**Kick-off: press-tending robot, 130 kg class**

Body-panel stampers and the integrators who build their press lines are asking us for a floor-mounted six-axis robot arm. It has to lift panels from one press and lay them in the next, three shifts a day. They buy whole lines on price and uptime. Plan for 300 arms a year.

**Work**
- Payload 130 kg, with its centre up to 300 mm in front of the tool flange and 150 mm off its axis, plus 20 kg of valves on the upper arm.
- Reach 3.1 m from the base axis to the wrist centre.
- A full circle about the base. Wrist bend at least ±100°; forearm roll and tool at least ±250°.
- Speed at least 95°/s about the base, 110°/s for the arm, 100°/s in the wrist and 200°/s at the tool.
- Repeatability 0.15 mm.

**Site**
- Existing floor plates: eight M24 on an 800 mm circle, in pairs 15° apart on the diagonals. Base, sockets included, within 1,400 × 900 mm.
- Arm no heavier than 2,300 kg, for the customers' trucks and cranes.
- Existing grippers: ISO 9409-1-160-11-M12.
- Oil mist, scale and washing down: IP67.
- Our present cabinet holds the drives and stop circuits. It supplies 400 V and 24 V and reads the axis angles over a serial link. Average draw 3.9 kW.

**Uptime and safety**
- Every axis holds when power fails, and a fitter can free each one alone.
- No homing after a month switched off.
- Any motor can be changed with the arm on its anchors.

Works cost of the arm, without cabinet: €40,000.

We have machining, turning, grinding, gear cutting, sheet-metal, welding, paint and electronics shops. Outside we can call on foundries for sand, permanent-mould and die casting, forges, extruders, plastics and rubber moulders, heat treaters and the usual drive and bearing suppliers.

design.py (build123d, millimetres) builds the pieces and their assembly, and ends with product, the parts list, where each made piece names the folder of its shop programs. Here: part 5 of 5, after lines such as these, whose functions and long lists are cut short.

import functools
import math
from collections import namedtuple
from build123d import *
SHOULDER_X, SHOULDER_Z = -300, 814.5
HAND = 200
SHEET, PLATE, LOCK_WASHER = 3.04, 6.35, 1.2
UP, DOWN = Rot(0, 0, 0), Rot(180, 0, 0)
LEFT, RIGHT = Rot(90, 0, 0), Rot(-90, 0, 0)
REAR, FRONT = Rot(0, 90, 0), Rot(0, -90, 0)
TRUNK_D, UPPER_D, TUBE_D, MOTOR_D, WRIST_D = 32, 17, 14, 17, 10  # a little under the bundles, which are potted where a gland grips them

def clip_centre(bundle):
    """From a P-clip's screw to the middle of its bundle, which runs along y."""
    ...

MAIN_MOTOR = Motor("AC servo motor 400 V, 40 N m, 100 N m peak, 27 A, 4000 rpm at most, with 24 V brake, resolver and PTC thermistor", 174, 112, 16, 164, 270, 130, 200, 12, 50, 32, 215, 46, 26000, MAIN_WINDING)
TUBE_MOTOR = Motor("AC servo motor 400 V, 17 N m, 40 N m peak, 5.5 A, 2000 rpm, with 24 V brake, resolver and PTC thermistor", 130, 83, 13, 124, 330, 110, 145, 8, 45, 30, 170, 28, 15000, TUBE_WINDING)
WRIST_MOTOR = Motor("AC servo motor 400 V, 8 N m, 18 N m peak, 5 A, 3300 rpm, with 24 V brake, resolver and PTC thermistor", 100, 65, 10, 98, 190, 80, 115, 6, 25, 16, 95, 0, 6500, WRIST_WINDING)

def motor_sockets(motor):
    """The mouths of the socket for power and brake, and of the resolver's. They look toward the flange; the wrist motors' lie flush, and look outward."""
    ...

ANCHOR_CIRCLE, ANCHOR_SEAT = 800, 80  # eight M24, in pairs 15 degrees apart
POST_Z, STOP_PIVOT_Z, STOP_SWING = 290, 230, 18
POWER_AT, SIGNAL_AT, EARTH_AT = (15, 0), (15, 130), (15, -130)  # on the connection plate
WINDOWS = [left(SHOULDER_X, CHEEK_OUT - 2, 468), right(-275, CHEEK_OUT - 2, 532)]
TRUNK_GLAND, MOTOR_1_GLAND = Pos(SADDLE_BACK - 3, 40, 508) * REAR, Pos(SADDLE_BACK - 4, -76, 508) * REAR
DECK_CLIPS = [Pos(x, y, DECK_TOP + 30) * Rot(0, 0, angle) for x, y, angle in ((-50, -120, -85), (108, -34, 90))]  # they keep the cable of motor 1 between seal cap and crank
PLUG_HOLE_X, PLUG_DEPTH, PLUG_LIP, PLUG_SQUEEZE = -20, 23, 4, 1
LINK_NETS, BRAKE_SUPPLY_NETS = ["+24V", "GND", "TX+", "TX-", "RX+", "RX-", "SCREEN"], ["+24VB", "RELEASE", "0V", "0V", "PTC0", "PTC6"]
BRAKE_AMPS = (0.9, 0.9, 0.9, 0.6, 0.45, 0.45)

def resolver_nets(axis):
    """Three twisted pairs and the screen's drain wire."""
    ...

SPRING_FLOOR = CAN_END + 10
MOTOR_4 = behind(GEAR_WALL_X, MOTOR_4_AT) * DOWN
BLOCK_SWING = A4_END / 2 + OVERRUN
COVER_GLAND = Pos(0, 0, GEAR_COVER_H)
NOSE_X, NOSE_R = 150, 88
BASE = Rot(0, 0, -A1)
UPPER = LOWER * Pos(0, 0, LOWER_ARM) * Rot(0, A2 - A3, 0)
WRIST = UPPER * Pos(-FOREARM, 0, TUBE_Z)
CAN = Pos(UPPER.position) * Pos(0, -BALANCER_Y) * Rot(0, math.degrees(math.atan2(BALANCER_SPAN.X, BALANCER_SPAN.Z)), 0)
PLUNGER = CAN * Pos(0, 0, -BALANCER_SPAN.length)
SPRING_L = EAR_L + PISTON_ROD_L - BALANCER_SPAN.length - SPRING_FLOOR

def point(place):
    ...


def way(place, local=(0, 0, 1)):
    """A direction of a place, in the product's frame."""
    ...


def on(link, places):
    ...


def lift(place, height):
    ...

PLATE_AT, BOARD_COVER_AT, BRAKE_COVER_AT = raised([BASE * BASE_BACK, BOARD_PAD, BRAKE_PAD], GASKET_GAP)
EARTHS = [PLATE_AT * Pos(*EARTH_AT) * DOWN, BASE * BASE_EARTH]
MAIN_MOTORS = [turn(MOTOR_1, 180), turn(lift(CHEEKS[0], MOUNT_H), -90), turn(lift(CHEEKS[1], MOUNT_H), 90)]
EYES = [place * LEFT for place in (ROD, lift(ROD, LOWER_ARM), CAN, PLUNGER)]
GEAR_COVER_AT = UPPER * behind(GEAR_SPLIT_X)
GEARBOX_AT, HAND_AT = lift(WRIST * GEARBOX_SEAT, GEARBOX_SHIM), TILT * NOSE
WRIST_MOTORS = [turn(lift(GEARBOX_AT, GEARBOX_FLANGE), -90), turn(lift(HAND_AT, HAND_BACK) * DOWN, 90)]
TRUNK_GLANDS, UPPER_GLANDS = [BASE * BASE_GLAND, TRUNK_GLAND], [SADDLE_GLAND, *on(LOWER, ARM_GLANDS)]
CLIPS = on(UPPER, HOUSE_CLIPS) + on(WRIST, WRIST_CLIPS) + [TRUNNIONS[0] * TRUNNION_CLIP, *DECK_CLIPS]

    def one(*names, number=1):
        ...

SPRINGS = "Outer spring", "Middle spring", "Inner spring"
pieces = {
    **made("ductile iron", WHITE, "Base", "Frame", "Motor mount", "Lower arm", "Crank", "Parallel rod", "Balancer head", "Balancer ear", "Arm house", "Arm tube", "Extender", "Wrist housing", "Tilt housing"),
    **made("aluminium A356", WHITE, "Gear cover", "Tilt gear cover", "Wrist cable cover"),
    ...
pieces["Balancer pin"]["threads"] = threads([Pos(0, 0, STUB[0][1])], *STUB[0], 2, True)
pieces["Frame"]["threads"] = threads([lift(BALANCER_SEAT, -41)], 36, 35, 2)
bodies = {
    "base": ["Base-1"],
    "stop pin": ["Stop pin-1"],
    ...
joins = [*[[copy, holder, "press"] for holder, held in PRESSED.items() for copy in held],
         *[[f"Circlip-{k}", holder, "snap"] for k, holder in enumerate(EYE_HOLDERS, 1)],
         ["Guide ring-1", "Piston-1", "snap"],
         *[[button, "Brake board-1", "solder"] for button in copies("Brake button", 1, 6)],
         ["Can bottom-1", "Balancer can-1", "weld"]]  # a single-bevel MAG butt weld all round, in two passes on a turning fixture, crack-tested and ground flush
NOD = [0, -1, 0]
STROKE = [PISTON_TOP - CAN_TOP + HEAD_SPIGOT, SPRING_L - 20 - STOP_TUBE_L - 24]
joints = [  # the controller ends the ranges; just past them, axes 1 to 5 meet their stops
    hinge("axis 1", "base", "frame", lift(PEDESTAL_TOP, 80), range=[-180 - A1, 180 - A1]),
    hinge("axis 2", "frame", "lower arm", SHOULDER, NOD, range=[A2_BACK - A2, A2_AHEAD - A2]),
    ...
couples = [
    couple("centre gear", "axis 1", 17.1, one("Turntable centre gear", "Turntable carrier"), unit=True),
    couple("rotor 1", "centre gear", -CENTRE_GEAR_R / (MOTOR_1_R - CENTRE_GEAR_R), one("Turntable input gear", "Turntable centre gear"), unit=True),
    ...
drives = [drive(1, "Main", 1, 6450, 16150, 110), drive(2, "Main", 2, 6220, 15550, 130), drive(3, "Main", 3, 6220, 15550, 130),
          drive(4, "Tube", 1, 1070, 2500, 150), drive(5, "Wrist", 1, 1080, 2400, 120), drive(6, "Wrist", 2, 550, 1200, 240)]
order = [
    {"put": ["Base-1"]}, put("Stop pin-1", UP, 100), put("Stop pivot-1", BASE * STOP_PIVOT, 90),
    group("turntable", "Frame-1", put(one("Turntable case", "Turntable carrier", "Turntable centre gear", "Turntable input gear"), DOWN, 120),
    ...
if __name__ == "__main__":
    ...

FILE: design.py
    # ------------------------------------------------------------ wiring
    # All rails come from the controller's cabinet, through the two sockets at the rear of the base. Fuses and stop button are there; it cuts the drives and the release rail.
    #   drives 1 to 3   3 x 400 V, 27 A     power socket 1-12    10 mm2     main motors, by M40 power plugs (630 V, 70 A); 68 A at the peak
    #   drives 4 to 6   3 x 400 V, 5.5 A    power socket 13-24   1 mm2      over a plug pair in the frame to the tube motor (M23 power plug, 630 V, 28 A) and the wrist motors (Mini-Fit, 600 V, 9 A)
    #   RELEASE, +24VB  24 V, 4.2 A         power socket 25-28   0.75 mm2   brake board J1; from J2 and J3 a pair of 0.5 mm2 to each motor's power plug
    #   PTC0 to PTC6    24 V, 10 mA         power socket 29, 30  0.75 mm2   brake board J1; from J2 and J3 one loop through the six windings' thermistors; hot or broken, it stops the drives
    #   +24V            24 V, 0.1 A         signal socket        6 x 0.14   measuring board J1; from J2 and J3 a screened cable to each resolver's own plug
    #   PE                                  power socket 31, 32  10 mm2     connection plate, base; the links through their motors' cases
    #   SCREEN                              signal socket 7      drain      earthed in the cabinet; every signal plug carries it on a contact of its own
    # Each harness is finished and tested on the bench. The lower one is fed in from the rear of the base, plugs first; the split glands and window plugs then close round it.
    def hold(copy, place, along=(0, 0, 1)):
        return {"by": copy, "at": point(place), "along": way(place, along)}

    def closed_by(copy, place):
        return {**hold(copy, place), "after": copy}

    def breakout(place):
        return {"at": point(place), "along": way(place, (1, 0, 0))}

    def via(link, *points):
        return [point(link * Pos(spot)) for spot in points]

    def motor_plugs(k, copy, size, place, kinds, **more):
        """Motor k's plug for power and brake, and its resolver's."""
        return {f"{end}{k}": {"on": copy, "by": kind, "at": point(mouth), "out": way(mouth), "row": way(place, (0, 1, 0)), **more}
                for end, kind, mouth in zip("mr", kinds, on(place, motor_sockets(size)))}

    def board_plug(board, ref):
        return {"board": f"{board} board-1", "ref": ref, "keyed": "labelled with its socket's number"}

    def inline_plug(copy, place, mate, kind="Mini-Fit 2x6"):
        return {"on": copy, "by": kind, "at": point(place), "out": way(place), "row": way(place, (1, 0, 0)), "mates": mate}

    def panel_socket(copy, kind, at, depth, **more):
        return {"on": "Connection plate-1", "drawn": copy, "by": kind, "at": point(PLATE_AT * Pos(*at, PLATE - depth)), "out": way(PLATE_AT * DOWN), **more}

    def earth(number, leaving):
        place = EARTHS[number - 1]
        return {"on": f"Earth screw-{number}", "by": "ring M5", "at": point(place), "out": way(place, leaving), "row": way(place)}

    def sleeved(*run):
        return {"via": list(run), "cover": "sleeve"}

    PHASES = {"U": "black", "V": "brown", "W": "grey", "PE": "green-yellow"}
    CORES = ("white", "brown", "green", "yellow", "grey", "pink", "black")  # the last is the screen's drain wire, sleeved
    MOTOR_AMPS = (27, 27, 27, 5.5, 5, 5)
    WRIST_PLUG_KINDS = "Mini-Fit 2x4", "Micro-Fit 2x4"

    def phases(k):
        return [("PE", colour, 0) if phase == "PE" else (f"{phase}{k}", colour, MOTOR_AMPS[k - 1]) for phase, colour in PHASES.items()]

    def motor_wires(k, source, skip):
        return [[net, f"{source}.{skip + pin}", f"m{k}.{pin}", f"1 mm2 {colour} flex 600 V", amps] for pin, (net, colour, amps) in enumerate(phases(k), 1)]

    def trunk_cable(mm2, end, skip, cores):
        """A torsion cable from the power socket through axis 1: thin, slippery cores in a PUR sheath."""
        return {"kind": f"{len(cores)}x{mm2} ETFE robot cable 600 V", "from": "power", "to": end, "cores": [[net, str(skip + pin), str(pin), colour, amps] for pin, (net, colour, amps) in enumerate(cores, 1)]}

    def brake_wires(k, source, plus, minus):
        return [[f"BRAKE{k}", f"{source}.{plus}", f"m{k}.5", "0.5 mm2 red flex", BRAKE_AMPS[k - 1]], ["0V", f"{source}.{minus}", f"m{k}.6", "0.5 mm2 blue flex", BRAKE_AMPS[k - 1]]]

    def thermistor_wires(source, axes):
        """In series, by pins 7 and 8 of each plug; the main motors' contacts take no less than 0.5 mm2."""
        pins = [f"{source}.7", *[f"m{k}.{pin}" for k in axes for pin in (7, 8)], f"{source}.8"]
        return [[f"PTC{k}", start, end, f"{0.5 if 1 in axes else 0.25} mm2 white flex", 0.01] for k, (start, end) in enumerate(zip(pins[::2], pins[1::2]), axes[0] - 1)]

    def brakes_and_thermistors(*axes):
        return [wire for pin, k in enumerate(axes, 1) for wire in brake_wires(k, "brakes", pin, pin + 3)] + thermistor_wires("brakes", axes)

    def resolver_cable(k, source, skip):
        return {"kind": "6x0.14 screened twisted-pair robot cable", "d": 5, "from": source, "to": f"r{k}",
                "cores": [[net, str(skip + pin), str(pin), CORES[pin - 1], 0.02] for pin, net in enumerate(resolver_nets(k), 1)]}

    FRAME_PAIR = Pos(-345, 10, 424) * LEFT  # behind the board cover
    WRIST_PAIRS = [WRIST * Pos(262, y, z) * FRONT for y, z in ((-96, -39), (-113, -44))]  # under the wrist's cable cover
    lower_harness = {
        "name": "Lower",
        "after": "@sockets",
        "ends": {
            "power": panel_socket("Power socket-1", "heavy-duty 32", POWER_AT, 14, amps=40),
            "signal": panel_socket("Signal socket-1", "M23 9", SIGNAL_AT, 12, amps=7),
            "plate earth": earth(1, (-1, 0, 0)),
            "base earth": earth(2, (0, 1, 0)),
            "link": board_plug("Measuring", "J1"),
            "resolvers": board_plug("Measuring", "J2"),
            "release": board_plug("Brake", "J1"),
            "brakes": board_plug("Brake", "J2"),
            "upper": inline_plug("Frame-1", FRAME_PAIR * DOWN, "Upper.power"),
            **motor_plugs(1, "Main motor case-1", MAIN_MOTOR, MAIN_MOTORS[0], ("M40 8", "M12 8"), after="Main motor screw-1"),
            **motor_plugs(2, "Main motor case-2", MAIN_MOTOR, MAIN_MOTORS[1], ("M40 8", "M12 8")),
            **motor_plugs(3, "Main motor case-3", MAIN_MOTOR, MAIN_MOTORS[2], ("M40 8", "M12 8")),
        },
        "holds": {
            "base": closed_by("Trunk gland-1", TRUNK_GLANDS[0]),
            "saddle": closed_by("Trunk gland-2", TRUNK_GLANDS[1]),
            "fork": breakout(Pos(-285, 40, 508)),
            "cheek": breakout(Pos(-175, -232, 535)),
            **{f"clip {k}": hold(f"Deck clip-{k}", place * clip_centre(MOTOR_D), (0, 1, 0)) for k, place in enumerate(DECK_CLIPS, 1)},
            "y2": breakout(Pos(SHOULDER_X - 8, -385, 580) * REAR),
            "y3": breakout(Pos(SHOULDER_X, 385, 610) * REAR),
            "deck": closed_by("Motor gland-1", MOTOR_1_GLAND),
            **{name: closed_by(f"Window plug-{k}", WINDOWS[k - 1] * Pos(PLUG_HOLE_X, 0)) for k, name in enumerate(("left", "right"), 1)},
        },
        "runs": [
            sleeved("power", 245, "base"), ["signal", 280, "base"], ["plate earth", 175, "power"], ["base earth", 300, "power"],
            ["base", 1170, *via(BASE, (250, 0, 60), (70, 0, 62), (-15, 0, 140), (0, 0, 260)), [25, 0, 470], [-75, 10, 555], "saddle"],  # unbound, so that each cable twists by itself
            sleeved("saddle", 68, "fork"),
            ["fork", 215, "link"], ["fork", 205, "resolvers"], sleeved("fork", 400, [-335, -60, 535], [-290, -190, 535], "cheek"), ["cheek", 175, "release"], ["cheek", 190, "brakes"],
            sleeved("fork", 295, [-350, 75, 500], [-350, 100, 455], "upper"),
            sleeved("fork", 230, [-350, -18, 495], [-290, -76, 495], "deck", 180, "clip 1", 174, "clip 2"),
            sleeved("fork", 385, [-365, -50, 470], [-325, -200, 470], "left", 185, [-315, -360, 495], "y2"),
            sleeved("fork", 290, [-345, 115, 520], "right", 155, [-298, 360, 550], "y3"),
            sleeved("clip 2", 182, "m1"), ["clip 2", 175, "r1"], sleeved("y2", 165, "m2"), ["y2", 205, "r2"], sleeved("y3", 135, "m3"), ["y3", 180, "r3"],
        ],
        "wires": [
            *brakes_and_thermistors(1, 2, 3),
            *[["PE", f"power.{pin}", f"{end} earth.1", "10 mm2 green-yellow flex 600 V"] for pin, end in ((31, "plate"), (32, "base"))],
        ],
        "cables": [
            *[trunk_cable(10, f"m{k}", 4 * k - 4, phases(k)) for k in (1, 2, 3)],
            trunk_cable(1, "upper", 12, phases(4) + phases(5) + phases(6)),
            trunk_cable(0.75, "release", 24, [(net, colour, 0.01 if "PTC" in net else sum(BRAKE_AMPS)) for net, colour in zip(BRAKE_SUPPLY_NETS, CORES)]),
            {"kind": "6x0.14 screened twisted-pair robot cable", "d": 5, "from": "signal", "to": "link", "cores": [[net, str(pin), str(pin), CORES[pin - 1], 0.1] for pin, net in enumerate(LINK_NETS, 1)]},
            *[resolver_cable(1 + n, "resolvers", 7 * n) for n in range(3)],
        ],
    }
    upper_harness = {
        "name": "Upper",
        "after": "@wrist",
        "ends": {
            "power": inline_plug("Frame-1", FRAME_PAIR, "Lower.upper"),
            "resolvers": board_plug("Measuring", "J3"),
            "brakes": board_plug("Brake", "J3"),
            **motor_plugs(4, "Tube motor case-1", TUBE_MOTOR, UPPER * MOTOR_4, ("M23 8", "M12 8")),
            **{end: inline_plug("Wrist housing-1", place, f"Motor 5 lead.{mate}", kind) for end, mate, place, kind in zip(("m5", "r5"), ("power", "signal"), WRIST_PAIRS, WRIST_PLUG_KINDS)},
            **motor_plugs(6, "Wrist motor case-2", WRIST_MOTOR, WRIST_MOTORS[1], WRIST_PLUG_KINDS),
        },
        "holds": {
            "fork": breakout(Pos(-335, -80, 520)),
            **{name: hold(f"Arm gland-{k}", UPPER_GLANDS[k - 1]) for k, name in enumerate(("shoulder", "foot", "head"), 1)},
            "elbow": hold("Elbow clip-1", CLIPS[0] * clip_centre(UPPER_D), (0, 1, 0)),
            "tail": hold("Tube clip-1", CLIPS[1] * clip_centre(TUBE_D), (0, 1, 0)),
            "tube": hold("Tube gland-1", GEAR_COVER_AT * COVER_GLAND),
            "wrist": hold("Tube clip-2", CLIPS[2] * clip_centre(TUBE_D), (0, 1, 0)),
            "y4": breakout(UPPER * Pos(225, -190, 92)),
            "split": breakout(WRIST * Pos(300, -102, 30)),
            "trunnion": hold("Wrist clip-2", CLIPS[4] * clip_centre(WRIST_D), (0, 1, 0)),
        },
        "runs": [
            sleeved("power", 170, [-370, -65, 455], "fork"), ["resolvers", 120, "fork"], sleeved("brakes", 525, [-130, -245, 560], [-250, -235, 510], [-375, -160, 520], "fork"),
            sleeved("fork", 74, "shoulder", 585, [SHOULDER_X, -85, SHOULDER_Z], "foot", 825, "head",
                    636, *via(UPPER, (-150, -98, 20), (-120, -100, 110), (-20, -102, 138), (90, -100, 120), (170, -92, 55)), "elbow"),
            sleeved("elbow", 225, *via(UPPER, (310, -120, 62), (295, -180, 80)), "y4", 125, "m4"), ["y4", 155, "r4"],
            sleeved("elbow", 117, "tail", 400, *via(UPPER, (440, -88, 80), (485, -60, 175), (455, -15, 262)), "tube",
                    1565, *via(WRIST, (900, 0, 0), (620, -60, 14), (450, -64, 17)), "wrist", 95, "split"),
            sleeved("split", 260, *via(WRIST, (215, -125, 35), (175, -128, 0), (205, -122, -38)), "m5"), ["split", 245, *via(WRIST, (225, -122, 38), (185, -134, 0), (210, -126, -38)), "r5"],
            sleeved("split", 520, *via(WRIST, (200, -135, 45), (80, -134, 48), (-15, -133, 44), (-42, -132, 0), (-8, -132, -40)), "trunnion"),
            ["trunnion", 150, *via(WRIST, (35, -138, 20), (5, -115, 12)), "m6"], ["trunnion", 160, *via(WRIST, (35, -138, 22), (0, -115, 12)), "r6"],
        ],
        "wires": [wire for n in range(3) for wire in motor_wires(4 + n, "power", 4 * n)] + brakes_and_thermistors(4, 5, 6),
        "cables": [resolver_cable(4 + n, "resolvers", 7 * n) for n in range(3)],
    }
    motor_5_lead = {  # it stays with the wrist when that is changed
        "name": "Motor 5 lead",
        "after": "Wrist clip-1",
        "ends": {**{end: inline_plug("Wrist housing-1", place * DOWN, f"Upper.{mate}", kind) for end, mate, place, kind in zip(("power", "signal"), ("m5", "r5"), WRIST_PAIRS, WRIST_PLUG_KINDS)},
                 **motor_plugs(5, "Wrist motor case-1", WRIST_MOTOR, WRIST_MOTORS[0], WRIST_PLUG_KINDS, exit=way(WRIST_MOTORS[0] * DOWN))},
        "holds": {"clip": hold("Wrist clip-1", CLIPS[3] * clip_centre(WRIST_D), (0, 1, 0)), "fork": breakout(WRIST * Pos(335, -95, -32))},
        "runs": [["power", 65, "fork"], ["signal", 72, "fork"], sleeved("fork", 57, "clip"), ["clip", 130, "m5"], ["clip", 135, "r5"]],
        "wires": motor_wires(5, "power", 0) + brake_wires(5, "power", 5, 6) + thermistor_wires("power", [5]),
        "cables": [resolver_cable(5, "signal", 0)],
    }
    harnesses = [lower_harness, upper_harness, motor_5_lead]

    product = {
        "name": "Six-axis press-tending robot, 130 kg, 3.1 m",
        "yearly": 300,
        "pieces": pieces,
        "bodies": bodies,
        "joins": joins,
        "tolerances": {"together": [["Balancer head", "Balancer can"]]},
        "joints": joints,
        "loops": [{"between": ["rod", "arm house"], "at": point(EYES[1]), "axis": NOD}, {"between": ["plunger", "frame"], "at": point(PLUNGER), "axis": NOD}],
        "couples": couples,
        "followers": [{"joint": "stop pin", "between": one("Stop pin", "Frame"), "pushed": True},
                      {"joint": "stop block", "between": one("Stop block", "Tube wheel"), "pushed": True}],
        "stops": [{"joint": "balancer stroke", "at": STROKE[0], "between": one("Piston screw", "Balancer head")}, {"joint": "balancer stroke", "at": STROKE[1], "between": one("Stop tube", "Can bottom")},
                  *[{"joint": "stop pin", "at": side * STOP_SWING, "between": one("Stop pin", "Base")} for side in (-1, 1)],
                  *[{"joint": "stop block", "at": side * BLOCK_SWING, "between": one("Stop block", "Arm house")} for side in (-1, 1)]],
        "springs": [{"copy": copy, "from": ["can", point(lift(CAN, SPRING_FLOOR))], "to": ["plunger", point(lift(CAN, SPRING_FLOOR + SPRING_L))]} for copy in one(*SPRINGS)],
        "drives": drives,
        "tools": [{"on": "Turning disc-1", "at": point(lift(HAND_AT, HAND - NOSE_X)), "payload_kg": 130}],
        "harnesses": harnesses,
        "order": order,
        "show": [
            {"move": {"axis 1": -35, "axis 2": 55, "axis 3": -6, "axis 5": 6, "axis 6": -35}, "seconds": 1.3},
            {"move": {"axis 2": 72, "axis 3": 6, "axis 5": -6}, "seconds": 0.6},
            {"move": {"axis 2": 25, "axis 3": -20, "axis 4": 60, "axis 5": -30}, "seconds": 1},
            {"move": {"axis 1": 100, "axis 4": 0, "axis 5": 20, "axis 6": 100}, "seconds": 1.6},
            {"move": {"axis 2": 70, "axis 3": 5, "axis 5": -5}, "seconds": 0.8},
            {"move": {f"axis {k}": 0 for k in range(1, 7)}, "seconds": 1.4},
        ],
        "stands": False,
        "mounted": ["Base-1"],
        "carries": [{"on": ["Turning disc-1"], "newtons": 1275}],
        "spec": {"grams": 1910000, "volts": 400, "watts": 3900, "ip": 67, "mates": [["Turning disc-1", "PCD 160"], ["Base-1", f"PCD {ANCHOR_CIRCLE}"]]},
    }
